People who put up satellite dishes, both installers and householders, need to know at the dish whether they are turning it the right way. The receiver and its screen are usually indoors. We want an inline satellite signal finder: a hand-held instrument that is screwed into the coaxial line between the dish's converter and the receiver while the dish is aimed, then taken out again.

It lives on the receiver's supply in the cable and hangs on its cables or lies on a ledge. The user must see small changes in strength at once, and must be able to follow them without looking. Signals differ widely between sites, so the user needs to set the level by hand. The instrument must also show which polarisation and which band the receiver is asking for.

We are a maker of consumer electronics. We have moulding, die casting, press work, machining, plating, printing, welding and board assembly in house or nearby, and the usual component suppliers.

| Subject | Target or limit |
|---|---|
| Volume | 300,000 a year |
| Size over everything | at most 135 x 70 x 45 mm |
| Mass | at most 120 g |
| Connections | two female F, 3/8-32 UNEF, at least 8 mm of free thread; cable cores 0.6 to 1.1 mm |
| Tightening a plug | 1.5 N m, nothing turns |
| Tug on a cable, any direction | 100 N |
| Thumb push on display, control or back | 100 N, nothing breaks |
| Signal | 950 to 2150 MHz, -40 to -10 dBm, always on scale |
| Resolution at mid-scale | 1 dB moves the reading by at least 1/20 of the scale |
| Supply | 13 or 18 V; passes 500 mA to the converter; uses at most 75 mA itself |
| Reading distance | 0.6 m, by day and night |
| Surroundings | 0 to 40 °C, dry weather, minutes at a time |

## Design

**What the hands and the cables do to it**

The electrical task is modest. The mechanical one is less so: the finder hangs between two stiff cables, and somebody tightens plugs on it with a spanner. A 100 N sideways tug at the tip of a port and 1.5 N m on a plug are the worst cases. Neither may reach a solder joint in full.

The display comes first, because it takes the most room on the face. A row of ten lamps changes in steps of a tenth. With a detector that follows voltage, 1 dB is 12%, which at mid-scale is 0.6 of a division, so the same lamp may stay lit. Twenty lamps would resolve it, but lit as a bar at 10 mA each in its own branch they take 200 mA against the 75 allowed. A moving-coil needle has no steps, needs 0.5 mA and takes no light of its own by day. I choose the needle, with a piezo sounder whose pitch rises with it for the user who is watching the dish.

The cables arrive from opposite directions, so the ports go on opposite ends, on one axis. Side by side on one end they would shorten the instrument, but one cable would have to turn back on itself. The case is 88 x 62 mm and the ports reach 60 mm from its middle, which gives 120 mm overall.

**Fitting a needle into a thin box**

The movement is a bought can, 16 mm in diameter and 11 mm deep. If it stood wholly in front of the circuit board, the board would have to sit about 10 mm further back, level with the ports, and the control's shaft would grow by as much. Instead the movement hangs in a cup through a 19.2 mm hole in the board. The board's front face is then only 5.6 mm behind the face's inner side. The meter case (4.4 mm) and the lens flange (1.2 mm) fill that space exactly, so three board screws hold the meter as well.

The pivot is hidden below a 58.5 x 16 mm window. Eleven ticks stand in a straight row and radiate from the pivot over 80 degrees. A tick is 0.35 mm wide, which at 0.6 m is 2 minutes of arc, twice what a good eye resolves. The 29 mm pointer just reaches the outer ends of the end ticks (29 x cos 40° = 22.2 mm above the pivot). At the middle it passes 1.07 mm inside the lens's lip. A bright strip behind a slot in the dial lets the user avoid parallax. For the night, six white chip lamps on the back of the board shine through it at the translucent dial.

**Keeping the cable's load out of the solder**

A port held only by its solder would be simplest. But from the tip to the middle of the solder feet is 28.5 mm, so 100 N gives 2.85 N m. On feet 3.5 mm long that is a couple of over 800 N, and the joint tears off. So the wall carries the port. A collar outside and a pad inside make the wall 4.2 mm thick there, and a nut and washer clamp it against a hexagon inside. A straight outward pull presses the hexagon on about 46 mm² of wall, or 2.2 MPa.

Two guides set the hexagon's angle while the nut draws the port in. Then a knurled neck bites into the hole: 1.5 N m at a radius of 4.9 mm is about 310 N, or 3.3 MPa of shear over the 3 mm long neck. The guides run on behind the rear cover's lip, so the cover braces the end walls.

The wall still bends a little. A thin bracket with cranked legs therefore takes the ground from the barrel to the board, and the centre contact has a cranked tail. Both are phosphor bronze, stamped in progressive dies and tin plated. The bracket is riveted to the barrel, so the ground doesn't depend on the nut. Inside the barrel, two tapered leaves grip the cable's core; I estimate 1 to 2 N each.

**Case, barrels and small pieces at 300,000 a year**

Two half-shells split at the ports' axis would save side cores, but each nut would clamp across a seam. I take one deep ABS tub with a shallow cover. The mould parts at a 0.4 mm step level with the ports, and a side core forms each port's seat. Draft is 1 degree each way from the step, and the plain walls run from about 1.5 to 2.3 mm. The cover snaps behind four 0.3 mm beads. These have 45 degree catches, so they strip off the core once a ring round the rear wall has drawn back.

The barrels number 600,000. Turned from brass bar, each would need its spigot and bore cut from solid. Zinc die casting gives those directly and leaves neck, seat, groove and thread for one chucking before nickel plating.

The meter case is white HIPS, which spreads the lamps' light. The lens is PC, the dial translucent polystyrene and the pointer 0.2 mm aluminium. A grained 0.3 mm PC film lies in a recess and finishes the face.

I buy the movement, the sounder, two 5 mm lamps, nuts, washers, screws and a 16 mm logarithmic potentiometer with a splined shaft. Of the sounder and the chip lamps, only the openings are in the model yet. The green lamp shows the 22 kHz band tone; the red one lights above about 15 V, for polarisation.

**Level and gain**

I expect the detector to give 15 to 21 mV at -40 dBm. With a gain of 44 and full scale at 2.3 V, that is 2.9 to 4 divisions of ten with the knob fully up. At -10 dBm the potentiometer, wired ahead of the amplifier, brings the needle back to mid-scale.

**Putting it together**

The film goes into the shell, then the finished meter, then the board with potentiometer and lamps, and three screws. Each port, complete with bracket, insulator and contact, enters from the rear and slides outward through its wall; its feet pass 0.15 mm behind the board. Nuts are tightened before the ports are soldered to the board, so those joints start without strain. Knob and cover come last.

**Check against the brief**

- Volume: the processes suit it, as every plastic or metal piece that we make is moulded, cast or stamped; the time to turn 600,000 barrels has yet to be worked out.
- Size: met, 120 x 62 x 39 mm with feet and knob, against 135 x 70 x 45.
- Mass: met, 97 g against 120.
- Connections: met; 9.5 mm of thread beyond the nut, 9.0 of it full, against 8. Grip on cores of 0.6 and 1.1 mm is to be tested.
- Plug torque: to be tested; it rests on the knurl in ABS.
- Tug of 100 N: to be tested. I estimate under 2 degrees of tilt, with the contact's tail within about 5% of yield. That is too close for an estimate: the tail must be springier, and the wall's stress under a sideways tug worked out.
- Thumb push: to be tested. At the window's middle the upper screw takes about two thirds, 67 N; a push on the knob puts about 80 N on the nearest screw. The window's ends lie outside the triangle of screws: above roughly 25 N there I expect the bracket legs to take a set, though not to break at 100 N. Two upper screws, one near each corner, must replace the one. The back's bending is still to be calculated.
- Signal: to be tested at both ends of the range. At 0 °C the weakest signal may read only about 2 divisions, and at -10 dBm the diodes come near their rated voltage, so their peak voltage needs a sum.
- Resolution: on paper 0.6 division for a rising dB and 0.54 for a falling one, against 0.5; to be tested with the real diodes.
- Supply: own use met, 0.9 W at 18 V = 50 mA, and at most 69 mA at 13 V, against 75. The 500 mA through path is to be tested.
- Reading distance: to be tested. The ticks are wide enough, but they are grooves without ink, so their contrast by day is in doubt until they are inked. At night the dimmest tick may get a third of the brightest's light; the lamps' spacing must even that out.
- Surroundings: to be tested. At 40 °C and 18 V I estimate 71 °C under one edge of the meter case, above the 65 °C that HIPS bears for long. That stays open: the case needs a plastic such as white ABS, or the heat source must move. The sound slots are open, so this is a dry-weather instrument.

One more weakness: I estimate 1 to 4 dB of loss through the finder and a poor match near 2150 MHz. It comes out of the line after aiming, but the receiver needs the signal until then, so the board's match must be improved.

design.py (build123d, millimetres) builds the pieces and their assembly, and ends with product, the parts list, where each made piece names the folder of its shop programs. Its other words: bodies: what moves as one, the first standing still; joins: how the copies of a body hold; joints: a tree, each at 0 in the pose drawn; holds_by: the pair that keeps a setting, or hand, or load; stops: copies that meet at the end of a range; cables: drawn only; order: each copy with the way it comes from, and how far; show: about six seconds of the product at work; set: formed after fitting; yearly: how many are made in a year; spec: the ratings, loads, sizes and flows of such a product.

FILE: design.py
"""Inline analog satellite finder. It lies on its back: the face looks up, the LNB port is on the left."""
from math import asin, degrees, radians, tan

from build123d import *


# Shell
WIDTH, DEPTH, HEIGHT, CORNER_R, EDGE_R = 88, 62, 30, 11, 2.5
STEP_H, STEP = 14, 0.4  # the mould parts here; the wall behind is smaller
RIM_Z = 1.5  # the cover's feet keep its sound slots off the bench
STEP_Z, FACE_Z = RIM_Z + STEP_H, RIM_Z + HEIGHT
DRAFT, RIB_DRAFT = 1, 0.5
RIM_INSET, FACE_WALL, INNER_R, ROOT_R = 2.1, 1.8, 0.6, 0.4  # inside of the mouldings
UNDER_Z, WALL_Y = FACE_Z - FACE_WALL, DEPTH / 2 - RIM_INSET
PANEL_W, PANEL_D, PANEL_R, RECESS = 75, 51, 4.5, 0.4
OVERLAY_T, OVERLAY_GAP = 0.3, 0.15  # grained film
WINDOW_W, WINDOW_D, WINDOW_Y, WINDOW_R = 58.5, 16, 8.5, 0.4
LEDS = [(-29, -10.5), (-20, -10.5)]  # green, red
LED_HOLE, LED_PROUD = 5.6, 2
KNOB_AT = (26.5, -14.5)
BUSH_HOLE = 7.6
SCREWS = [(0, 24), (-34, -23), (34, -23)]
SCREW_D, SCREW_L, BOSS_D, PILOT_D, PILOT_L, SCREW_HOLE = 2.2, 7, 4.8, 1.7, 6, 2.5
RIB_T, RIB_X, RIB_PROUD, KEY_L = 1.4, 22, 1, 2  # cover stops; one runs on into the cover's lip, so that it fits one way only
GUIDE_T, GUIDE_PROUD, GUIDE_PLAY = 1.7, 3.3, 0.15  # two guides hold each barrel's hexagon while the nut draws it in
BEAD_X, BEAD_L, BEAD, BEAD_H, CATCH_H = 12, 8, 0.3, 1.3, 1.8  # snap beads inside the rim
GATE_ROOM, GATE_ROOM_W, GATE_ROOM_H = 0.5, 4.5, 2  # a pocket inside the rim takes the vestige of the cover's gate

# Rear cover
COVER_T, COVER_GAP, LIP_T, LIP_H, LEAD_IN = 2, 0.15, 1.6, 4.5, 0.6
LUG_GRIP, LUG_H = 0.05, 1  # the lugs spring the long walls, so that each catches by the whole bead
FEET_D, FEET_SPAN = 3, (70, 42)
SOUNDER_AT, SOUND_SLOTS, SOUND_PITCH, SOUND_W, SOUND_L = (-23, -19.5), 5, 3.5, 2, 12

# F ports: female type F, 3/8-32 UNEF, for cable cores of 0.6 to 1.1
F_D, F_PITCH, F_HOLE = 9.525, 0.794, 9.7
PORT_Y, SEAT_D, SEAT_R, SEAT_X, TIP_X = 9.5, 15, 0.4, 45.5, 60
PAD_X = 41.3  # flat seat inside the wall
NOSE_D, NOSE_L, NOSE_R, MOUTH_D = 8.4, 1.8, 0.6, 6.1  # the plug seats on a flat from 6.1 to 7.2, as ANSI/SCTE 01 asks
NUT_AF, NUT_T = 10.8, 2.46
WASHER_D, WASHER_BORE, WASHER_T = 12.7, 9.65, 0.69
FLANGE_AF, FLANGE_D, FLANGE_T, PLAIN_L, CAST_DRAFT = 12, 13, 3.5, 4.5, 1.2
NECK_D, NECK_L = F_HOLE + 0.05, 3  # once the hexagon is between its guides, a straight knurl bites into the wall and bears the plug's torque
SPIGOT_D, STAKE_D, STAKE_H = 6.4, 7.6, 0.7  # the spigot is riveted over the ground bracket
BORE_D, MOUTH_L, GROOVE, GROOVE_W = 5.6, 3.2, 0.2, 1
ENTRY_D, ENTRY_LEAD = 1.2, 0.3
NOSE_WALL, NOSE_SUNK = 1.2, 0.15  # the plug seats on the metal, ahead of the insulator
TUBE_D, TUBE_BORE, MOUTH_GRIP, RING, RING_H = 5.4, 3.4, 0.08, 0.15, 0.8  # insulator behind its face
BRACKET_T, BRACKET_R, BRACKET_W, BRACKET_BACK, BRACKET_CORNER = 0.2, 0.4, 12.4, 5.5, 2.5
BRACKET_HOLE, EYE_W, EYE_L, EYE_R, RELIEF = SPIGOT_D + 0.1, 8.2, 4.4, 1.5, 1
LEG_W, LEG_RUN, TOE_L = 1.6, 4.5, 3.5  # the cranked legs spring as the wall bends, and spare their solder
CONTACT_T, CONTACT_R, CRANK_R, CRANK_ANGLE, TAIL_W, FOOT_L = 0.3, 0.6, 1, 70, 1, 3.5
SHANK_Z, SHANK_L, SHANK_GAP, SHANK_BACK, SHANK_EDGE, BARB = 6, 3, 2, 1.65, 1.15, 0.25
LEAF_W, LEAF_ROOT, LEAF_L, LEAF_ANGLE, FLARE_L, FLARE_ANGLE = 1.4, 0.6, 6.4, 9, 1.1, 35  # the jaws all but touch, and press 1 to 2 N on the core
BARREL_L = TIP_X - PAD_X

# Circuit board
BOARD_W, BOARD_D, BOARD_R, BOARD_T, BOARD_Z = 75, 54, 6, 1.6, RIM_Z + 21  # parts on the rear side
BOARD_TOP = BOARD_Z + BOARD_T
SOLDER_GAP = 0.15  # the ports' feet slide in clear of the board
DROP = BOARD_Z - STEP_Z - SOLDER_GAP  # from the ports' axis to their feet
CRANK_Z = -FLANGE_T - 2.8  # the corners of the contact's cranked tail
FOOT_Z = CRANK_Z - (DROP - SHANK_BACK) / tan(radians(CRANK_ANGLE))
LEAD_HOLE, TAB_HOLE, CUP_HOLE = 0.9, 3, 19.2
LAMP_COUNT, LAMP_PITCH, LAMP_Y, LAMP_HOLE, LAMP_WINDOW = 6, 7.5, 12.2, 2, 4  # chip LEDs look through the board at the dial's back
LAMPS = [(LAMP_PITCH * (k - (LAMP_COUNT - 1) / 2), LAMP_Y) for k in range(LAMP_COUNT)]
METER_PADS, POT_PAD_Y = [(-13.5, -12.5), (-13.5, -16)], -4  # where wires end

# Meter: sizes along y count from the pivot
PIVOT = (0, -11.5)  # where the ticks' lines meet
SWEEP, TICKS, TICK_Y, TICK_H, TICK_W, ENGRAVE = 80, 11, 21.2, 2, 0.35, 0.2
BAR_Y, BAR_L, BAR_W = 19.2, 48, 0.55  # the scale's base line
MIRROR_Y, MIRROR_SLOT = 17.3, 1.4  # the mirror against parallax shows through a slot
POINTER_L, POINTER_W = 29, 0.5
POINTER_T, POINTER_GAP = 0.2, 0.5
METER_W, METER_D, METER_Y, METER_R, LOBE_R = 66, 23.5, 20.5, 3, 12  # the pointer's tip passes 1 inside the lens's lip
METER_WALL, LEDGE, DIAL_GAP = 1, 0.9, 0.15
LENS_T, LENS_GRIP, PANE_RISE, PANE_GAP, DIAL_T = 1.2, 0.02, 1.4, 0.2, 1
MIRROR_L, MIRROR_W, MIRROR_R, MIRROR_T = 52, 3.5, 0.5, 0.2
STOP_D, STOP_H, STOP_AT, OVERTRAVEL, SPINDLE_HOLE = 1.2, 1, 8, 3, 4.4
HUB_R, WEIGHT_W, WEIGHT_FROM, WEIGHT_TO = 1.7, 7.4, 3, 8.2  # the tail balances the pointer
MOVEMENT_D, MOVEMENT_L, SPINDLE_D, COLLAR_D, PIN_D, TAG_Y, TAG_L = 16, 11, 2, 3.4, 1, 4, 3.5
POINTER_HOLE = PIN_D + 0.1
CASE_Z, LENS_Z = BOARD_TOP, UNDER_Z - LENS_T  # the board holds the meter against the shell
POINTER_Z = LENS_Z - POINTER_GAP - POINTER_T
DIAL_Z = POINTER_Z - POINTER_GAP - DIAL_T
MOVEMENT_Z = DIAL_Z - POINTER_GAP - MOVEMENT_L

# Knob, on a 16 mm potentiometer with an M7 x 0.75 bush and a 6 mm shaft of 18 splines
KNOB_D, KNOB_H, KNOB_LIFT, KNOB_DRAFT, KNOB_CHAMFER = 14.5, 7, 0.5, 2, 0.35
INDEX_ANGLE, INDEX_W, INDEX_STEPS = -110, 1.4, [(1, 0.25), (3, 0.5)]  # the groove: from what radius on it is how deep
KNOB_WALL, KNOB_TOP, HUB_D, SPLINE_PLAY, SPLINE_GRIP = 1.2, 1.5, 8.4, 0.1, 0.2
SHAFT_D, SPLINE_ROOT, SPLINES, SPLINE_L, SHAFT_L, POT_TURN = 6, 5.4, 18, 7, 15, 300
POT_D, POT_DEPTH, BUSH_D, BUSH_L, POT_TAB = 16.5, 8.5, 7, 7, 7.8
POT_LUG, POT_REACH, POT_LUG_Z, POT_PANEL = 5, 17.5, -3.55, 2

# Lamps
LED_D, LED_H, LED_PITCH, LEAD_T = 5, 8.6, 2.54, 0.5

LOW = (Align.CENTER, Align.CENTER, Align.MIN)
HIGH = (Align.CENTER, Align.CENTER, Align.MAX)


def case_outline(inset):
    return RectangleRounded(WIDTH - 2 * inset, DEPTH - 2 * inset, CORNER_R - inset)


def rounded(corners):
    """A face from corners (x, y) or (x, y, radius)."""
    with BuildSketch(mode=Mode.PRIVATE) as face:
        Polygon(*[c[:2] for c in corners], align=None)
        for x, y, radius in (c for c in corners if len(c) == 3):
            fillet(face.vertices().sort_by_distance((x, y, 0))[0], radius)
    return face.sketch


def both_sides(half):
    """The corners of an outline that is symmetric about y, from those of its right half."""
    return half + [(-x, *rest) for x, *rest in reversed(half)]


def downward(z):
    return Plane((0, 0, z), x_dir=(-1, 0, 0), z_dir=(0, 0, -1))


def edges_at(part, z):
    return [edge for edge in part.edges() if all(abs((edge @ t).Z - z) < 0.001 for t in (0, 0.5, 1))]


def rim_snaps(z):
    return [Pos(x, 0, 0) * Rot(0, 0, turn) * Pos(0, WALL_Y, z) for x in (-BEAD_X, BEAD_X) for turn in (0, 180)]


def snap_bars(z, *corners):
    """One bar at each snap; its section counts from the wall outward, and from the catch up."""
    with BuildSketch(Plane.YZ, mode=Mode.PRIVATE) as section:
        Polygon(*corners, align=None)
    return [at * extrude(section.sketch, BEAD_L / 2, both=True, mode=Mode.PRIVATE) for at in rim_snaps(z)]


def face_openings():
    with BuildSketch(mode=Mode.PRIVATE) as openings:
        with Locations((0, WINDOW_Y)):
            RectangleRounded(WINDOW_W, WINDOW_D, WINDOW_R)
        with Locations(*LEDS):
            Circle(LED_HOLE / 2)
        with Locations(KNOB_AT):
            Circle(BUSH_HOLE / 2)
    return openings.sketch


def make_shell():
    lean, stop_h = (UNDER_Z - STEP_Z) * tan(radians(RIB_DRAFT)), UNDER_Z - RIM_Z - LIP_H - COVER_GAP
    pad_root, guide_pitch = PAD_X - lean, FLANGE_AF + GUIDE_PLAY + GUIDE_T - 2 * lean
    hook_from, hook_to = pad_root - GUIDE_PROUD, WIDTH / 2 - RIM_INSET - LIP_T - 2 * COVER_GAP + stop_h * tan(radians(RIB_DRAFT))
    with BuildPart() as shell:
        with BuildSketch(Plane.XY.offset(STEP_Z)):
            case_outline(0)
        extrude(amount=FACE_Z - STEP_Z, taper=DRAFT)
        fillet(shell.edges().group_by(Axis.Z)[-1], EDGE_R)
        with BuildSketch(downward(STEP_Z)):
            case_outline(STEP)
        extrude(amount=STEP_H, taper=DRAFT)
        with Locations((0, PORT_Y, STEP_Z)):
            Cylinder(SEAT_D / 2, 2 * SEAT_X, rotation=(0, 90, 0))
        fillet([shell.edges().sort_by(Axis.X)[end] for end in (0, -1)], SEAT_R)
        with BuildSketch(Plane.XY.offset(RIM_Z)):
            case_outline(RIM_INSET)
        extrude(amount=UNDER_Z - RIM_Z, taper=DRAFT, mode=Mode.SUBTRACT)
        with Locations(*[(x, y, BOARD_TOP) for x, y in SCREWS]):  # screw bosses
            Cone(BOSS_D / 2, BOSS_D / 2 + 0.1, UNDER_Z - BOARD_TOP, align=LOW)
        fillet(edges_at(shell, UNDER_Z), INNER_R)
        with BuildSketch(downward(UNDER_Z)):  # a pad between two guides for each barrel; all ribs stop the cover
            with Locations((0, PORT_Y)):
                with GridLocations(2 * pad_root + RIB_T, 0, 2, 1):
                    Rectangle(RIB_T, guide_pitch)
                with GridLocations(2 * pad_root + RIB_T - GUIDE_PROUD, guide_pitch, 2, 2):
                    Rectangle(RIB_T + GUIDE_PROUD, GUIDE_T)
            with GridLocations(RIB_X, 2 * WALL_Y - RIB_PROUD, 3, 2):
                Rectangle(RIB_T, 2 * RIB_PROUD)
        extrude(amount=stop_h, taper=RIB_DRAFT)
        with BuildSketch(downward(UNDER_Z)):
            with Locations((0, RIB_PROUD / 2 - WALL_Y)):  # the cover's key
                Rectangle(RIB_T, 2 * RIB_PROUD)
            with Locations((0, PORT_Y)), GridLocations(hook_from + hook_to, guide_pitch, 2, 2):
                Rectangle(hook_to - hook_from, GUIDE_T)  # the guides hook behind the cover's lip, which braces the end walls
        extrude(amount=stop_h + KEY_L, taper=RIB_DRAFT)
        # beads: a ramp toward the rim, and a catch at 45 degrees, which strips off the mould's core
        add(snap_bars(RIM_Z + CATCH_H, (BEAD, -BEAD_H), (0, -BEAD_H), (-BEAD, -BEAD_H / 3), (-BEAD, -BEAD), (0, 0), (BEAD, 0)))
        with BuildSketch(Plane.XY.offset(RIM_Z)), Locations((WIDTH / 2 - RIM_INSET, 0)):  # room for the cover's gate
            RectangleRounded(2 * GATE_ROOM, GATE_ROOM_W, ROOT_R)
        extrude(amount=GATE_ROOM_H, taper=DRAFT, mode=Mode.SUBTRACT)
        with Locations(*[(x, y, BOARD_TOP) for x, y in SCREWS]):
            Cone(PILOT_D / 2 + 0.05, PILOT_D / 2, PILOT_L, align=LOW, mode=Mode.SUBTRACT)
        with BuildSketch(Plane.XY.offset(FACE_Z)):
            RectangleRounded(PANEL_W, PANEL_D, PANEL_R)
        extrude(amount=-RECESS, mode=Mode.SUBTRACT)
        with BuildSketch(Plane.XY.offset(FACE_Z)):
            add(face_openings())
        extrude(amount=-FACE_WALL, mode=Mode.SUBTRACT)
        with Locations((0, PORT_Y, STEP_Z)):
            Cylinder(F_HOLE / 2, 2 * SEAT_X, rotation=(0, 90, 0), mode=Mode.SUBTRACT)
    return shell.part


def make_overlay():
    with BuildPart() as overlay:
        with BuildSketch():
            RectangleRounded(PANEL_W - 2 * OVERLAY_GAP, PANEL_D - 2 * OVERLAY_GAP, PANEL_R - OVERLAY_GAP)
            add(face_openings(), mode=Mode.SUBTRACT)
        extrude(amount=OVERLAY_T)
    return overlay.part


def cover_notches():  # for the beads, and for a blade to pry in
    notch = Box(BEAD_L + 1, 4 * BEAD, CATCH_H, align=LOW, mode=Mode.PRIVATE)
    return [at * notch for at in rim_snaps(0)]


def make_rear_cover():
    inset, lug = RIM_INSET + COVER_GAP, LUG_GRIP - CATCH_H * tan(radians(DRAFT))
    with BuildPart() as cover:
        with BuildSketch():
            case_outline(inset)
        extrude(amount=LIP_H, taper=DRAFT)
        chamfer(cover.edges().group_by(Axis.Z)[-1], LEAD_IN)
        with BuildSketch(downward(LIP_H)):
            case_outline(inset + LIP_T)
        extrude(amount=LIP_H - COVER_T, taper=DRAFT, mode=Mode.SUBTRACT)
        fillet(edges_at(cover, COVER_T), INNER_R)
        chamfer(cover.faces().sort_by(Axis.Z)[-1].inner_wires()[0].edges(), LEAD_IN / 2)
        add(cover_notches(), mode=Mode.SUBTRACT)
        with Locations((0, -WALL_Y, LIP_H)):  # for the shell's key
            Box(2 * RIB_T, 4 * LIP_T, KEY_L, align=HIGH, mode=Mode.SUBTRACT)
        add(snap_bars(CATCH_H, (-2 * LEAD_IN, 0), (lug, 0), (lug - LUG_H * tan(radians(DRAFT)), LUG_H), (-2 * LEAD_IN, LIP_H - CATCH_H)))
        with GridLocations(*FEET_SPAN, 2, 2):
            Cone(FEET_D / 2 - 0.2, FEET_D / 2, RIM_Z, align=HIGH)
        with BuildSketch(), Locations(SOUNDER_AT), GridLocations(SOUND_PITCH, 0, SOUND_SLOTS, 1):
            SlotOverall(SOUND_L, SOUND_W, rotation=90)
        extrude(amount=COVER_T, mode=Mode.SUBTRACT)
    return cover.part


def spline_section(play=0, grip=0):
    """The 18 teeth of the shaft; or of the knob's bore, three of whose teeth are crush ribs."""
    sizes = [SPLINE_ROOT - grip if k % 12 == 1 else (SPLINE_ROOT if k % 2 else SHAFT_D) + play for k in range(2 * SPLINES)]
    return Polygon(*[Vector(d / 2, 0).rotate(Axis.Z, 180 * k / SPLINES) for k, d in enumerate(sizes)], align=None)


def make_knob():
    hollow, lean = KNOB_H - KNOB_TOP, tan(radians(KNOB_DRAFT))
    with BuildPart() as knob:
        Cone(KNOB_D / 2, KNOB_D / 2 - lean * KNOB_H, KNOB_H, align=LOW)
        chamfer(knob.edges().sort_by(Axis.Z)[-1], KNOB_CHAMFER)
        # cored out round the hub
        Cone(KNOB_D / 2 - KNOB_WALL, KNOB_D / 2 - KNOB_WALL - lean * hollow, hollow, align=LOW, mode=Mode.SUBTRACT)
        Cone(HUB_D / 2, HUB_D / 2 + 0.1, hollow, align=LOW)
        fillet(edges_at(knob, hollow), ROOT_R)
        with BuildSketch():
            spline_section(SPLINE_PLAY, SPLINE_GRIP)
        extrude(amount=hollow, mode=Mode.SUBTRACT)
        Cone(SHAFT_D / 2 + 0.2, SPLINE_ROOT / 2 - 0.2, 0.6, align=LOW, mode=Mode.SUBTRACT)
        for start, deep in INDEX_STEPS:
            with Locations(Rot(0, 0, INDEX_ANGLE) * Pos(start, 0, KNOB_H)):
                Box(KNOB_D / 2, INDEX_W, deep, align=(Align.MIN, Align.CENTER, Align.MAX), mode=Mode.SUBTRACT)
    return knob.part


# The pieces of a port lie along z, which points out of the case; x points to the board.
def bore_r(z):
    return BORE_D / 2 - (BARREL_L - MOUTH_L - z) * tan(radians(CAST_DRAFT))


def make_barrel():
    r, nose_z, seat_z, stake_z = F_D / 2, BARREL_L - NOSE_L, BARREL_L - MOUTH_L, -FLANGE_T - BRACKET_T
    with BuildPart() as barrel:
        with BuildSketch(Plane.XZ):
            add(rounded([(bore_r(-FLANGE_T), -FLANGE_T), (FLANGE_D / 2, -FLANGE_T), (FLANGE_D / 2 - FLANGE_T * tan(radians(DRAFT)), 0),
                         (NECK_D / 2, 0), (NECK_D / 2, NECK_L), (r, NECK_L + (NECK_D - F_D) / 2), (r, nose_z - (F_D - NOSE_D) / 2), (NOSE_D / 2, nose_z),
                         (NOSE_D / 2, BARREL_L, NOSE_R), (MOUTH_D / 2, BARREL_L), (MOUTH_D / 2, seat_z), (BORE_D / 2, seat_z)]))
        revolve(axis=Axis.Z)
        with BuildSketch(Plane.XY.offset(-FLANGE_T)):
            RegularPolygon(FLANGE_AF / 2, 6, major_radius=False)
        extrude(amount=FLANGE_T + BARREL_L, taper=DRAFT, mode=Mode.INTERSECT)
        with Locations((0, 0, seat_z)):
            Cylinder(MOUTH_D / 2 + GROOVE, GROOVE_W, align=LOW, mode=Mode.SUBTRACT)
        with BuildSketch(Plane.XZ):  # the spigot as riveted
            add(rounded([(bore_r(-FLANGE_T), -FLANGE_T), (bore_r(stake_z - STAKE_H), stake_z - STAKE_H), (STAKE_D / 2, stake_z - STAKE_H, 0.4),
                         (STAKE_D / 2, stake_z), (SPIGOT_D / 2, stake_z), (SPIGOT_D / 2, -FLANGE_T)]))
        revolve(axis=Axis.Z)
    return barrel.part


def make_insulator():  # its head is pressed against a shoulder, where its ring springs into the barrel's groove
    head_z, face_z = BARREL_L - MOUTH_L, BARREL_L - NOSE_SUNK
    head_r, ring_r, floor_z = (MOUTH_D + MOUTH_GRIP) / 2, MOUTH_D / 2 + RING, face_z - NOSE_WALL
    outer_lean, inner_lean = (head_z - SHANK_Z) * tan(radians(CAST_DRAFT)), (floor_z - SHANK_Z - SHANK_L) * tan(radians(RIB_DRAFT))
    with BuildPart() as insulator:
        with BuildSketch(Plane.XZ):
            Polygon((TUBE_BORE / 2, SHANK_Z), (TUBE_D / 2 - outer_lean, SHANK_Z), (TUBE_D / 2, head_z), (MOUTH_D / 2 - 0.05, head_z),
                    (ring_r, head_z + RING_H - 0.2), (ring_r, head_z + RING_H), (head_r, head_z + RING_H), (head_r, face_z),
                    (ENTRY_D / 2 + ENTRY_LEAD, face_z), (ENTRY_D / 2, face_z - ENTRY_LEAD), (ENTRY_D / 2, floor_z),
                    (TUBE_BORE / 2 - inner_lean, floor_z), (TUBE_BORE / 2, SHANK_Z + SHANK_L), align=None)
        revolve(axis=Axis.Z)
    return insulator.part


# Each wall of the contact's shank has two barbs at its edge (x, z); the tail leaves the shank's back through a neck (y, z).
SHANK_END, BACK_W = SHANK_Z + SHANK_L, SHANK_GAP - 2 * CONTACT_R
BARB_EDGE = [(-SHANK_EDGE - high, SHANK_Z + z) for high, z in ((0, 0), (0, 0.6), (BARB, 0.6), (0, 1.8), (BARB, 1.8), (0, SHANK_L))]
TAIL_NECK = [(TAIL_W / 2, SHANK_Z - 1), (BACK_W / 2, SHANK_Z - 0.5), (BACK_W / 2, SHANK_Z)]

def make_contact():  # two tapered leaves on a U grip the cable's core
    back, side, foot, bend_r = SHANK_BACK - CONTACT_T / 2, (SHANK_GAP + CONTACT_T) / 2, DROP - CONTACT_T / 2, CONTACT_R + CONTACT_T / 2
    kink = Vector(side, SHANK_END + LEAF_ROOT)
    jaw = kink + Vector(0, LEAF_L).rotate(Axis.Z, LEAF_ANGLE)
    tip = jaw + Vector(0, FLARE_L).rotate(Axis.Z, -FLARE_ANGLE)
    with BuildPart() as contact:
        with BuildSketch(Plane.XZ):
            with BuildLine():
                FilletPolyline((back, SHANK_Z), (back, CRANK_Z), (foot, FOOT_Z), (foot, FOOT_Z - FOOT_L), radius=CRANK_R + CONTACT_T / 2)
            trace(line_width=CONTACT_T)
        extrude(amount=TAIL_W, both=True)
        with BuildSketch(Plane.YZ):
            add(rounded(both_sides([(TAIL_W / 2, FOOT_Z - FOOT_L), *TAIL_NECK])))
        extrude(amount=DROP + 1, both=True, mode=Mode.INTERSECT)
        with BuildSketch(Plane.XY.offset(SHANK_Z)):
            with BuildLine():
                FilletPolyline((0, side), (back, side), (back, -side), (0, -side), radius=bend_r)
            trace(line_width=CONTACT_T)
        extrude(amount=SHANK_L)
        with BuildSketch(Plane.XZ.offset(side), Plane.XZ.offset(-side)):
            Polygon((0, SHANK_END), (0, SHANK_Z), *BARB_EDGE, align=None)
        extrude(amount=CONTACT_T / 2, both=True)
        with BuildSketch(Plane.YZ) as leaves:
            with BuildLine():
                FilletPolyline((side, SHANK_END), kink, jaw, tip, radius=bend_r)
            trace(line_width=CONTACT_T)
            mirror(about=Plane.YZ)
        extrude(amount=LEAF_W / 2, dir=(1, 0, 0))
        extrude(leaves.sketch, amount=SHANK_EDGE, dir=(-1, 0, 0))
        with BuildSketch(Plane.XZ):
            Polygon((-SHANK_EDGE, kink.Y), (-LEAF_W / 2, jaw.Y), (-LEAF_W / 2, BARREL_L), (-SHANK_EDGE, BARREL_L), align=None)
        extrude(amount=SHANK_GAP, both=True, mode=Mode.SUBTRACT)
    return contact.part


def make_bracket():  # the ground path from the barrel's spigot to the board
    middle, toe = -BRACKET_T / 2, DROP - BRACKET_T / 2
    with BuildPart() as bracket:
        with BuildSketch():
            half = [(-BRACKET_BACK, BRACKET_W / 2, BRACKET_CORNER), (-RELIEF, BRACKET_W / 2), (-RELIEF, EYE_W / 2), (EYE_L, EYE_W / 2, EYE_R)]
            add(rounded([(x, -y, *radius) for x, y, *radius in half] + half[::-1]))
            Circle(BRACKET_HOLE / 2, mode=Mode.SUBTRACT)
        extrude(amount=-BRACKET_T)
        with BuildSketch(*[Plane.XZ.offset(s * (BRACKET_W - LEG_W) / 2) for s in (-1, 1)]):
            with BuildLine():
                FilletPolyline((-RELIEF, middle), (0, middle), (0, -LEG_RUN), (toe, -LEG_RUN), (toe, -LEG_RUN - TOE_L), radius=BRACKET_R + BRACKET_T / 2)
            trace(line_width=BRACKET_T)
        extrude(amount=LEG_W / 2, both=True)
    return bracket.part


def make_nut():
    with BuildPart() as nut:
        Cylinder(0.58 * NUT_AF, NUT_T, align=LOW)
        chamfer(nut.edges().filter_by(GeomType.CIRCLE), 0.5, 0.09 * NUT_AF, reference=nut.faces().filter_by(GeomType.CYLINDER)[0])
        with BuildSketch():
            RegularPolygon(NUT_AF / 2, 6, major_radius=False)
            Circle(F_D / 2, mode=Mode.SUBTRACT)
        extrude(amount=NUT_T, mode=Mode.INTERSECT)
    return nut.part


def make_washer():
    with BuildPart() as washer:
        Cylinder(WASHER_D / 2, WASHER_T, align=LOW)
        Cylinder(WASHER_BORE / 2, WASHER_T, align=LOW, mode=Mode.SUBTRACT)
    return washer.part


# The pieces of the meter stand on z = 0 about the pivot.
def meter_outline(inset):
    with BuildSketch(mode=Mode.PRIVATE) as outline:
        with Locations((0, METER_Y)):
            RectangleRounded(METER_W - 2 * inset, METER_D - 2 * inset, METER_R - inset)
        Circle(LOBE_R - inset)
        Rectangle(2 * (LOBE_R - inset), METER_Y, align=(Align.CENTER, Align.MIN))
        fillet(outline.vertices().sort_by_distance((0, LOBE_R, 0))[:2], 2 + inset)
    return outline.sketch


def make_meter_case():
    cup_z, cup_r = MOVEMENT_Z - CASE_Z, MOVEMENT_D / 2 + 0.1
    with BuildPart() as case:
        with BuildSketch(downward(LENS_Z - CASE_Z)):
            add(meter_outline(0))
        extrude(amount=LENS_Z - CASE_Z, taper=DRAFT)
        for inset, top, floor in ((METER_WALL, LENS_Z, DIAL_Z), (METER_WALL + LEDGE, DIAL_Z, CASE_Z + METER_WALL)):
            with BuildSketch(downward(top - CASE_Z)):
                add(meter_outline(inset))
            extrude(amount=top - floor, taper=DRAFT, mode=Mode.SUBTRACT)
        fillet(edges_at(case, METER_WALL), ROOT_R)
        Cone(cup_r + METER_WALL, cup_r + METER_WALL + 0.1, METER_WALL - cup_z, align=HIGH)  # cup for the movement
        with Locations((0, 0, cup_z)):
            Cone(cup_r, cup_r + 0.1, METER_WALL - cup_z, align=LOW, mode=Mode.SUBTRACT)
            Box(3, 2 * TAG_Y + 3, METER_WALL, align=HIGH, mode=Mode.SUBTRACT)
        with Locations(*[(x, y - PIVOT[1]) for x, y in LAMPS]):  # the white floor round them spreads the lamps' light
            Cylinder(LAMP_WINDOW / 2, METER_WALL, align=LOW, mode=Mode.SUBTRACT)
    return case.part


def make_lens():
    with BuildPart() as lens:
        with BuildSketch():
            add(meter_outline(0))
        extrude(amount=LENS_T)
        with BuildSketch():  # the lip is pushed into the case, and holds the dial on its ledge
            add(meter_outline(METER_WALL - LENS_GRIP))
            add(meter_outline(METER_WALL - LENS_GRIP + LENS_T), mode=Mode.SUBTRACT)
        extrude(amount=DIAL_Z + DIAL_T - LENS_Z)
        for inset, top, mode in ((PANE_GAP, LENS_T + PANE_RISE, Mode.ADD), (PANE_GAP + LENS_T, PANE_RISE, Mode.SUBTRACT)):
            with BuildSketch(), Locations((0, WINDOW_Y - PIVOT[1])):
                RectangleRounded(WINDOW_W - 2 * inset, WINDOW_D - 2 * inset, WINDOW_R)
            extrude(amount=top, mode=mode)
    return lens.part


def make_dial():  # translucent, and lit from behind
    with BuildPart() as dial:
        with BuildSketch():
            add(meter_outline(METER_WALL + DIAL_GAP))
            Circle(SPINDLE_HOLE / 2, mode=Mode.SUBTRACT)
            with Locations((0, MIRROR_Y)):
                SlotOverall(BAR_L, MIRROR_SLOT, mode=Mode.SUBTRACT)
        extrude(amount=DIAL_T)
        with BuildSketch(Plane.XY.offset(DIAL_T)):  # the ticks radiate from the pivot at even angles
            for k in range(TICKS):
                lean = tan(radians(SWEEP * (k / (TICKS - 1) - 0.5)))
                half = TICK_W / 2 * (1 + lean**2) ** 0.5
                low, high = TICK_Y - TICK_H / 2, TICK_Y + TICK_H / 2
                Polygon((lean * low - half, low), (lean * low + half, low), (lean * high + half, high), (lean * high - half, high), align=None)
            with Locations((0, BAR_Y)):
                Rectangle(BAR_L, BAR_W)
        extrude(amount=-ENGRAVE, mode=Mode.SUBTRACT)
        zero = SWEEP / 2 + degrees(asin((STOP_D + POINTER_W) / 2 / STOP_AT))
        with Locations(*[Rot(0, 0, angle) * Pos(0, STOP_AT, DIAL_T) for angle in (zero, -zero - OVERTRAVEL)]):  # pointer stops
            Cylinder(STOP_D / 2, STOP_H, align=LOW)
    return dial.part


def make_mirror():
    with BuildPart() as strip:
        with BuildSketch():
            RectangleRounded(MIRROR_L, MIRROR_W, MIRROR_R)
        extrude(amount=MIRROR_T)
    return strip.part


POINTER_CORNERS = both_sides([(WEIGHT_W / 2, -WEIGHT_TO, 2), (WEIGHT_W / 2, -WEIGHT_FROM, 1), (HUB_R, -WEIGHT_FROM, 0.5),
                              (HUB_R, HUB_R, 1), (POINTER_W / 2, 2 * HUB_R, 1), (POINTER_W / 2, POINTER_L, 0.15)])


def make_pointer():
    with BuildPart() as pointer:
        with BuildSketch():
            add(rounded(POINTER_CORNERS))
            Circle(POINTER_HOLE / 2, mode=Mode.SUBTRACT)
        extrude(amount=POINTER_T)
    return pointer.part


def make_movement():  # magnet, coil, ring, pivots and hairsprings in one can
    with BuildPart() as movement:
        Cylinder(MOVEMENT_D / 2, MOVEMENT_L, align=LOW)
        with GridLocations(0, 2 * TAG_Y, 1, 2):
            Box(0.4, 2, TAG_L, align=HIGH)
        with Locations((0, 0, 1)):
            Cylinder(SPINDLE_D / 2 + 0.04, MOVEMENT_L, align=LOW, mode=Mode.SUBTRACT)
    return movement.part


def make_spindle():
    shoulder = POINTER_Z - MOVEMENT_Z
    with BuildPart() as spindle:
        with Locations((0, 0, shoulder)):
            Cylinder(SPINDLE_D / 2, shoulder - 1.05, align=HIGH)
            Cylinder(COLLAR_D / 2, POINTER_GAP, align=HIGH)  # holds the pointer square
            Cylinder(PIN_D / 2, POINTER_T + 0.1, align=LOW)
    return spindle.part


# Where leads pass through the board, seen from the face.
LED_LEADS = [[(x + k * LED_PITCH / 2, y) for k in (-1, 1)] for x, y in LEDS]
POT_PADS = [(KNOB_AT[0] + k * POT_LUG, POT_PAD_Y) for k in (1, 0, -1)]
BARE_HOLES = [(KNOB_AT, BUSH_D + 0.3), ((KNOB_AT[0] - POT_TAB, KNOB_AT[1]), TAB_HOLE), (PIVOT, CUP_HOLE)]


def make_board():  # drawn from its rear side, which carries the parts
    drilled = [(SCREW_HOLE, SCREWS), (LAMP_HOLE, LAMPS), (LEAD_HOLE, sum(LED_LEADS, []) + METER_PADS + POT_PADS)]
    holes = BARE_HOLES + [(at, d) for d, places in drilled for at in places]
    with BuildPart() as board:
        with BuildSketch():
            RectangleRounded(BOARD_W, BOARD_D, BOARD_R)
            for (x, y), d in holes:
                with Locations((-x, y)):
                    Circle(d / 2, mode=Mode.SUBTRACT)
        extrude(amount=BOARD_T)
    return board.part


def make_pot_body():
    with BuildPart() as body:
        Cylinder(POT_D / 2, POT_DEPTH, align=HIGH)
        fillet(body.edges().sort_by(Axis.Z)[0], 0.8)
        with Locations((0, 0, -2.6)):  # the track's wafer, and its three solder lugs
            Box(3 * POT_LUG - 1, POT_REACH - 5, 1.4, align=(Align.CENTER, Align.MAX, Align.CENTER))
        with Locations((0, -POT_REACH / 2, POT_LUG_Z)), GridLocations(POT_LUG, 0, 3, 1):
            Box(2.2, POT_REACH, 0.5)
            with Locations((0, 1 - POT_REACH / 2)):
                Cylinder(0.6, 1, mode=Mode.SUBTRACT)
        with Locations((POT_TAB, 0, 0.5)):
            Box(0.9, 2.4, 2)
        Cylinder(BUSH_D / 2, BUSH_L, align=LOW)
        with Locations((0, 0, -1.5)):
            Cylinder(SHAFT_D / 2 + 0.06, BUSH_L + 2, align=LOW, mode=Mode.SUBTRACT)
    return body.part


def make_pot_shaft():
    with BuildPart() as shaft:
        with BuildSketch(Plane.XY.offset(SHAFT_L - SPLINE_L)):
            spline_section()
            Rectangle(1, 2 * SHAFT_D, mode=Mode.SUBTRACT)  # the split lets the knob spring on
        extrude(amount=SPLINE_L)
        with Locations((0, 0, SHAFT_L - SPLINE_L)):
            Cylinder(SHAFT_D / 2, SHAFT_L - SPLINE_L + 1.4, align=HIGH)
    return shaft.part


def make_pot_nut():  # with its washer
    with BuildPart() as nut:
        with Locations((0, 0, POT_PANEL)):
            Cylinder(5.8, 0.5, align=LOW)
        with BuildSketch(Plane.XY.offset(POT_PANEL + 0.5)):
            RegularPolygon(5, 6, major_radius=False)
        extrude(amount=2)
        Cylinder(BUSH_D / 2, BUSH_L, align=LOW, mode=Mode.SUBTRACT)
    return nut.part


def make_led():
    r = LED_D / 2
    with BuildPart() as led:
        with BuildSketch(Plane.XZ):
            with BuildLine():
                Polyline((0, LED_H), (0, 0), (r + 0.4, 0), (r + 0.4, 1), (r, 1), (r, LED_H - r))
                RadiusArc((r, LED_H - r), (0, LED_H), -r)
            make_face()
        revolve(axis=Axis.Z)
        with GridLocations(LED_PITCH, 0, 2, 1):
            Box(LEAD_T, LEAD_T, 4, align=HIGH)
    return led.part


def make_screw():  # its blunt end leaves 2.3 diameters of full thread in the boss
    r = SCREW_D / 2
    with BuildPart() as screw:
        with BuildSketch(Plane.XZ):
            Polygon((0, -SCREW_L), (r - 0.4, -SCREW_L), (r, 0.4 - SCREW_L), (r, 0), (2, 0), (2, 1), (1.4, 1.6), (0, 1.6), align=None)
        revolve(axis=Axis.Z)
        with Locations((0, 0, 1.6)), PolarLocations(0, 2, angular_range=180):
            Box(2, 0.5, 1, align=HIGH, mode=Mode.SUBTRACT)
    return screw.part


def on_ports(x):
    """The left and the right port, x from the middle."""
    return [Plane((s * x, PORT_Y, STEP_Z), x_dir=(0, 0, 1), z_dir=(s, 0, 0)).location for s in (-1, 1)]


if __name__ == "__main__":
    barrel, insulator, contact, bracket = make_barrel(), make_insulator(), make_contact(), make_bracket()
    washer, nut, led, screw = make_washer(), make_nut(), make_led(), make_screw()
    assembly = Compound(children=[
        Location() * make_shell(),  # Shell-1
        Pos(0, 0, RIM_Z) * make_rear_cover(),  # Rear cover-1
        Pos(0, 0, FACE_Z - RECESS) * make_overlay(),  # Overlay-1
        Pos(*KNOB_AT, FACE_Z + KNOB_LIFT) * make_knob(),  # Knob-1
        *[at * barrel for at in on_ports(PAD_X)],  # Barrel
        *[at * insulator for at in on_ports(PAD_X)],  # Insulator
        *[at * contact for at in on_ports(PAD_X)],  # Centre contact
        *[at * bracket for at in on_ports(PAD_X - FLANGE_T)],  # Ground bracket
        *[at * washer for at in on_ports(SEAT_X)],  # Washer
        *[at * nut for at in on_ports(SEAT_X + WASHER_T)],  # Nut
        Pos(*PIVOT, CASE_Z) * make_meter_case(),  # Meter case-1
        Pos(*PIVOT, LENS_Z) * make_lens(),  # Meter lens-1
        Pos(*PIVOT, DIAL_Z) * make_dial(),  # Dial-1
        Pos(*PIVOT, DIAL_Z - MIRROR_T) * Pos(0, MIRROR_Y) * make_mirror(),  # Mirror strip-1
        Pos(*PIVOT, POINTER_Z) * Rot(0, 0, SWEEP / 2) * make_pointer(),  # Pointer-1
        Pos(*PIVOT, MOVEMENT_Z) * make_movement(),  # Movement-1
        Pos(*PIVOT, MOVEMENT_Z) * make_spindle(),  # Movement spindle-1
        Pos(0, 0, BOARD_TOP) * Rot(0, 180, 0) * make_board(),  # Circuit board-1
        Pos(*KNOB_AT, BOARD_Z) * Rot(0, 0, 180) * make_pot_body(),  # Potentiometer-1
        Pos(*KNOB_AT, BOARD_Z) * make_pot_shaft(),  # Potentiometer shaft-1
        Pos(*KNOB_AT, BOARD_TOP - POT_PANEL) * make_pot_nut(),  # Potentiometer nut-1
        Pos(*LEDS[0], FACE_Z + LED_PROUD - LED_H) * led,  # Green LED-1
        Pos(*LEDS[1], FACE_Z + LED_PROUD - LED_H) * led,  # Red LED-1
        *[Pos(x, y, BOARD_Z) * Rot(180, 0, 0) * screw for x, y in SCREWS],  # Board screw
    ])

POT = "rotary potentiometer 16 mm, 250k log, splined shaft 15, M7"
MOVEMENT = "moving-coil meter movement 16 mm, 500 uA 650 ohm, with hairsprings"
FRONT, REAR = [0, 0, 1], [0, 0, -1]
HAND = 100  # newtons, as a tug on a cable or a push with the thumb
SIDES = ((1, -1), (2, 1))  # the number of each port's copies, and its side

product = {
    "name": "Inline analog satellite finder",
    "yearly": 300000,
    "pieces": {
        "Shell": {"folder": "shell", "material": "ABS", "finish": "black plastic"},
        "Rear cover": {"folder": "rear_cover", "material": "ABS", "finish": "black plastic"},
        "Overlay": {"folder": "overlay", "material": "PC", "finish": "#2c2c2c plastic"},
        "Knob": {"folder": "knob", "material": "ABS", "finish": "black plastic"},
        "Barrel": {"folder": "barrel", "material": "zinc", "finish": "nickel", "set": True,
                   "threads": [{"male": True, "d": F_D, "pitch": F_PITCH, "from": [0, 0, PLAIN_L], "to": [0, 0, BARREL_L - NOSE_L]}]},
        "Insulator": {"folder": "insulator", "material": "HDPE", "finish": "white plastic"},
        "Centre contact": {"folder": "contact", "material": "phosphor bronze", "finish": "tin"},
        "Ground bracket": {"folder": "bracket", "material": "phosphor bronze", "finish": "tin"},
        "Meter case": {"folder": "meter_case", "material": "HIPS", "finish": "white plastic"},
        "Meter lens": {"folder": "lens", "material": "PC", "finish": "clear"},
        "Dial": {"folder": "dial", "material": "PS", "finish": "#c9c29c plastic"},
        "Mirror strip": {"folder": "mirror", "material": "aluminium 1050-H14", "finish": "aluminium"},
        "Pointer": {"folder": "pointer", "material": "aluminium 5052-H32", "finish": "black paint"},
        "Circuit board": {"folder": "board", "material": "FR4"},
        "Washer": {"bought": "F-connector washer 3/8 in, 12.7 x 0.69", "material": "steel", "finish": "zinc steel", "grams": 0.3},
        "Nut": {"bought": "F-connector nut 3/8-32 UNEF, hexagon 10.8", "material": "brass", "finish": "nickel", "grams": 0.6,
                "threads": [{"male": False, "d": F_D, "pitch": F_PITCH, "from": [0, 0, 0], "to": [0, 0, NUT_T]}]},
        "Movement": {"bought": MOVEMENT, "material": "steel", "finish": "zinc steel", "grams": 8},
        "Movement spindle": {"bought": MOVEMENT, "material": "aluminium", "finish": "aluminium", "grams": 0.3},
        "Potentiometer": {"bought": POT, "material": "zinc steel", "finish": "zinc steel", "grams": 6.5,
                          "threads": [{"male": True, "d": BUSH_D, "pitch": 0.75, "from": [0, 0, 1], "to": [0, 0, BUSH_L]}]},
        "Potentiometer shaft": {"bought": POT, "material": "aluminium", "finish": "aluminium", "grams": 1.6},
        "Potentiometer nut": {"bought": POT, "material": "nickel brass", "finish": "nickel", "grams": 0.8,
                              "threads": [{"male": False, "d": BUSH_D, "pitch": 0.75, "from": [0, 0, POT_PANEL], "to": [0, 0, POT_PANEL + 2.5]}]},
        "Green LED": {"bought": "LED 5", "finish": "#1e7a3c plastic"},
        "Red LED": {"bought": "LED 5", "finish": "#7d1420 plastic"},
        "Board screw": {"bought": "thread-forming screw for plastics 2.2 x 7, pan head", "material": "steel", "finish": "zinc steel", "grams": 0.25,
                        "threads": [{"male": True, "d": SCREW_D, "pitch": -1, "from": [0, 0, 0], "to": [0, 0, -SCREW_L]}]},
    },
    "bodies": {"case": ["Shell-1"], "knob": ["Knob-1", "Potentiometer shaft-1"], "needle": ["Pointer-1", "Movement spindle-1"]},
    "joins": [
        ["Overlay-1", "Shell-1", "glue"],  # by the film's own adhesive backing
        ["Rear cover-1", "Shell-1", "snap"],
        ["Knob-1", "Potentiometer shaft-1", "press"],  # on the crush ribs; the splines carry the torque
        ["Mirror strip-1", "Dial-1", "glue"],  # by the foil's own adhesive backing
        ["Movement-1", "Meter case-1", "glue"], ["Pointer-1", "Movement spindle-1", "glue"],
        ["Meter lens-1", "Meter case-1", "press"],
        *[[f"{part}-1", "Circuit board-1", "solder"] for part in ("Green LED", "Red LED")],
        *[[f"Barrel-{n}", f"Ground bracket-{n}", "stake"] for n, _ in SIDES],  # metal on metal: the ground doesn't depend on the nut
        *[[f"{part}-{n}", "Circuit board-1", "solder"] for part in ("Centre contact", "Ground bracket") for n, _ in SIDES],
        *[[f"Insulator-{n}", f"Barrel-{n}", "press"] for n, _ in SIDES],  # its ring also snaps into the groove
        *[[f"Centre contact-{n}", f"Insulator-{n}", "press"] for n, _ in SIDES],  # the barbs cut into the bore
        *[[f"Barrel-{n}", "Shell-1", "press"] for n, _ in SIDES],  # the knurl's teeth stand 0.2 above the neck as drawn
    ],
    "joints": [
        {"name": "level", "type": "hinge", "on": "case", "moves": "knob", "at": [*KNOB_AT, BOARD_Z], "axis": REAR, "range": [0, POT_TURN],
         "holds_by": ["Potentiometer shaft-1", "Potentiometer-1"]},  # its grease, wiper and end stops are inside the unit
        {"name": "reading", "type": "hinge", "on": "case", "moves": "needle", "at": [*PIVOT, POINTER_Z], "axis": REAR, "range": [0, SWEEP + OVERTRAVEL],
         "holds_by": "load"},  # the coil's current turns it, and the movement's hairsprings return it to the zero stop
    ],
    "stops": [{"joint": "reading", "at": at, "between": ["Pointer-1", "Dial-1"]} for at in (0, SWEEP + OVERTRAVEL)],
    "cables": [  # two leads to the movement and three to the potentiometer, soldered at both ends
        *[{"d": 0.8, "finish": finish, "through": [["case", [PIVOT[0], PIVOT[1] + s * TAG_Y, MOVEMENT_Z - TAG_L + 0.5], [-1, 0, 0]],
                                                    ["case", [x + 2, y, MOVEMENT_Z - 1.5], [-1, 0, 1]], ["case", [x, y, BOARD_Z], FRONT]]}
          for s, (x, y), finish in zip((1, -1), METER_PADS, ("red plastic", "black plastic"))],
        *[{"d": 0.6, "finish": "tin", "through": [["case", [x, KNOB_AT[1] + POT_REACH - 1, BOARD_Z + POT_LUG_Z], FRONT], ["case", [x, y, BOARD_Z], FRONT]]} for x, y in POT_PADS],
    ],

    "order": [
        {"put": ["Shell-1"]},
        {"put": ["Overlay-1"], "from": FRONT, "travel": 10},
        {"group": "meter", "steps": [
            {"put": ["Meter case-1"]},
            {"put": ["Movement-1", "Movement spindle-1"], "from": FRONT, "travel": 25},
            {"group": "scale", "steps": [{"put": ["Dial-1"]}, {"put": ["Mirror strip-1"], "from": REAR, "travel": 5}]},
            {"put": ["@scale"], "from": FRONT, "travel": 10},
            {"put": ["Pointer-1"], "from": FRONT, "travel": 10},
            {"put": ["Meter lens-1"], "from": FRONT, "travel": 10}]},
        {"put": ["@meter"], "from": REAR, "travel": 35},
        {"group": "board", "steps": [
            {"put": ["Circuit board-1"]},
            {"put": ["Potentiometer-1", "Potentiometer shaft-1"], "from": REAR, "travel": 20},
            {"put": ["Potentiometer nut-1"], "from": FRONT, "travel": 20},
            {"put": ["Green LED-1", "Red LED-1"], "from": FRONT, "travel": 10}]},
        {"put": ["@board"], "from": REAR, "travel": 40},
        {"put": [f"Board screw-{n}" for n in (1, 2, 3)], "from": REAR, "travel": 30},
        *[step for n, s in SIDES for step in (
            {"group": f"port {n}", "steps": [
                {"put": [f"Barrel-{n}"]},
                {"put": [f"Ground bracket-{n}"], "from": [-s, 0, 0], "travel": 10},
                {"put": [f"Insulator-{n}"], "from": [s, 0, 0], "travel": 25},
                {"put": [f"Centre contact-{n}"], "from": [-s, 0, 0], "travel": 25}]},
            {"put": [f"@port {n}"], "path": [[-s * (BARREL_L + 1), 0, 0], [0, 0, -30]]},
            {"put": [f"Washer-{n}"], "from": [s, 0, 0], "travel": 20},
            {"put": [f"Nut-{n}"], "from": [s, 0, 0], "travel": 20})],
        {"put": ["Knob-1"], "from": FRONT, "travel": 15},
        {"put": ["Rear cover-1"], "from": REAR, "travel": 15},
    ],
    "show": [
        {"light": True, "seconds": 0.5},
        {"move": {"level": 210, "reading": SWEEP / 2}, "seconds": 2},
        {"move": {"reading": SWEEP}, "seconds": 1.2},
        {"move": {"level": 165, "reading": SWEEP / 2}, "seconds": 1},
        {"move": {"reading": 0.85 * SWEEP}, "seconds": 1.2},
    ],
    "spec": {
        "size": [2 * TIP_X, DEPTH, FACE_Z + KNOB_LIFT + KNOB_H], "grams": 97,
        "volts": 18, "watts": 0.9,  # at most: it has no lead of its own, and takes the receiver's 13 or 18 V from the right port
        "mates": [[f"Barrel-{n}", "3/8-32"] for n, _ in SIDES],
        "loads": [
            *[{"on": f"Barrel-{n}", "newtons": HAND, "way": way, "at": [s * TIP_X, PORT_Y, STEP_Z]} for n, s in SIDES for way in ([0, -1, 0], REAR, [s, 0, 0])],
            {"on": "Rear cover-1", "newtons": HAND, "way": FRONT, "at": [0, 0, RIM_Z]},
            {"on": "Meter lens-1", "newtons": HAND, "way": REAR, "at": [0, WINDOW_Y, UNDER_Z + PANE_RISE]},
            {"on": "Knob-1", "newtons": HAND, "way": REAR, "at": [*KNOB_AT, FACE_Z + KNOB_LIFT + KNOB_H]},
        ],
    },
}
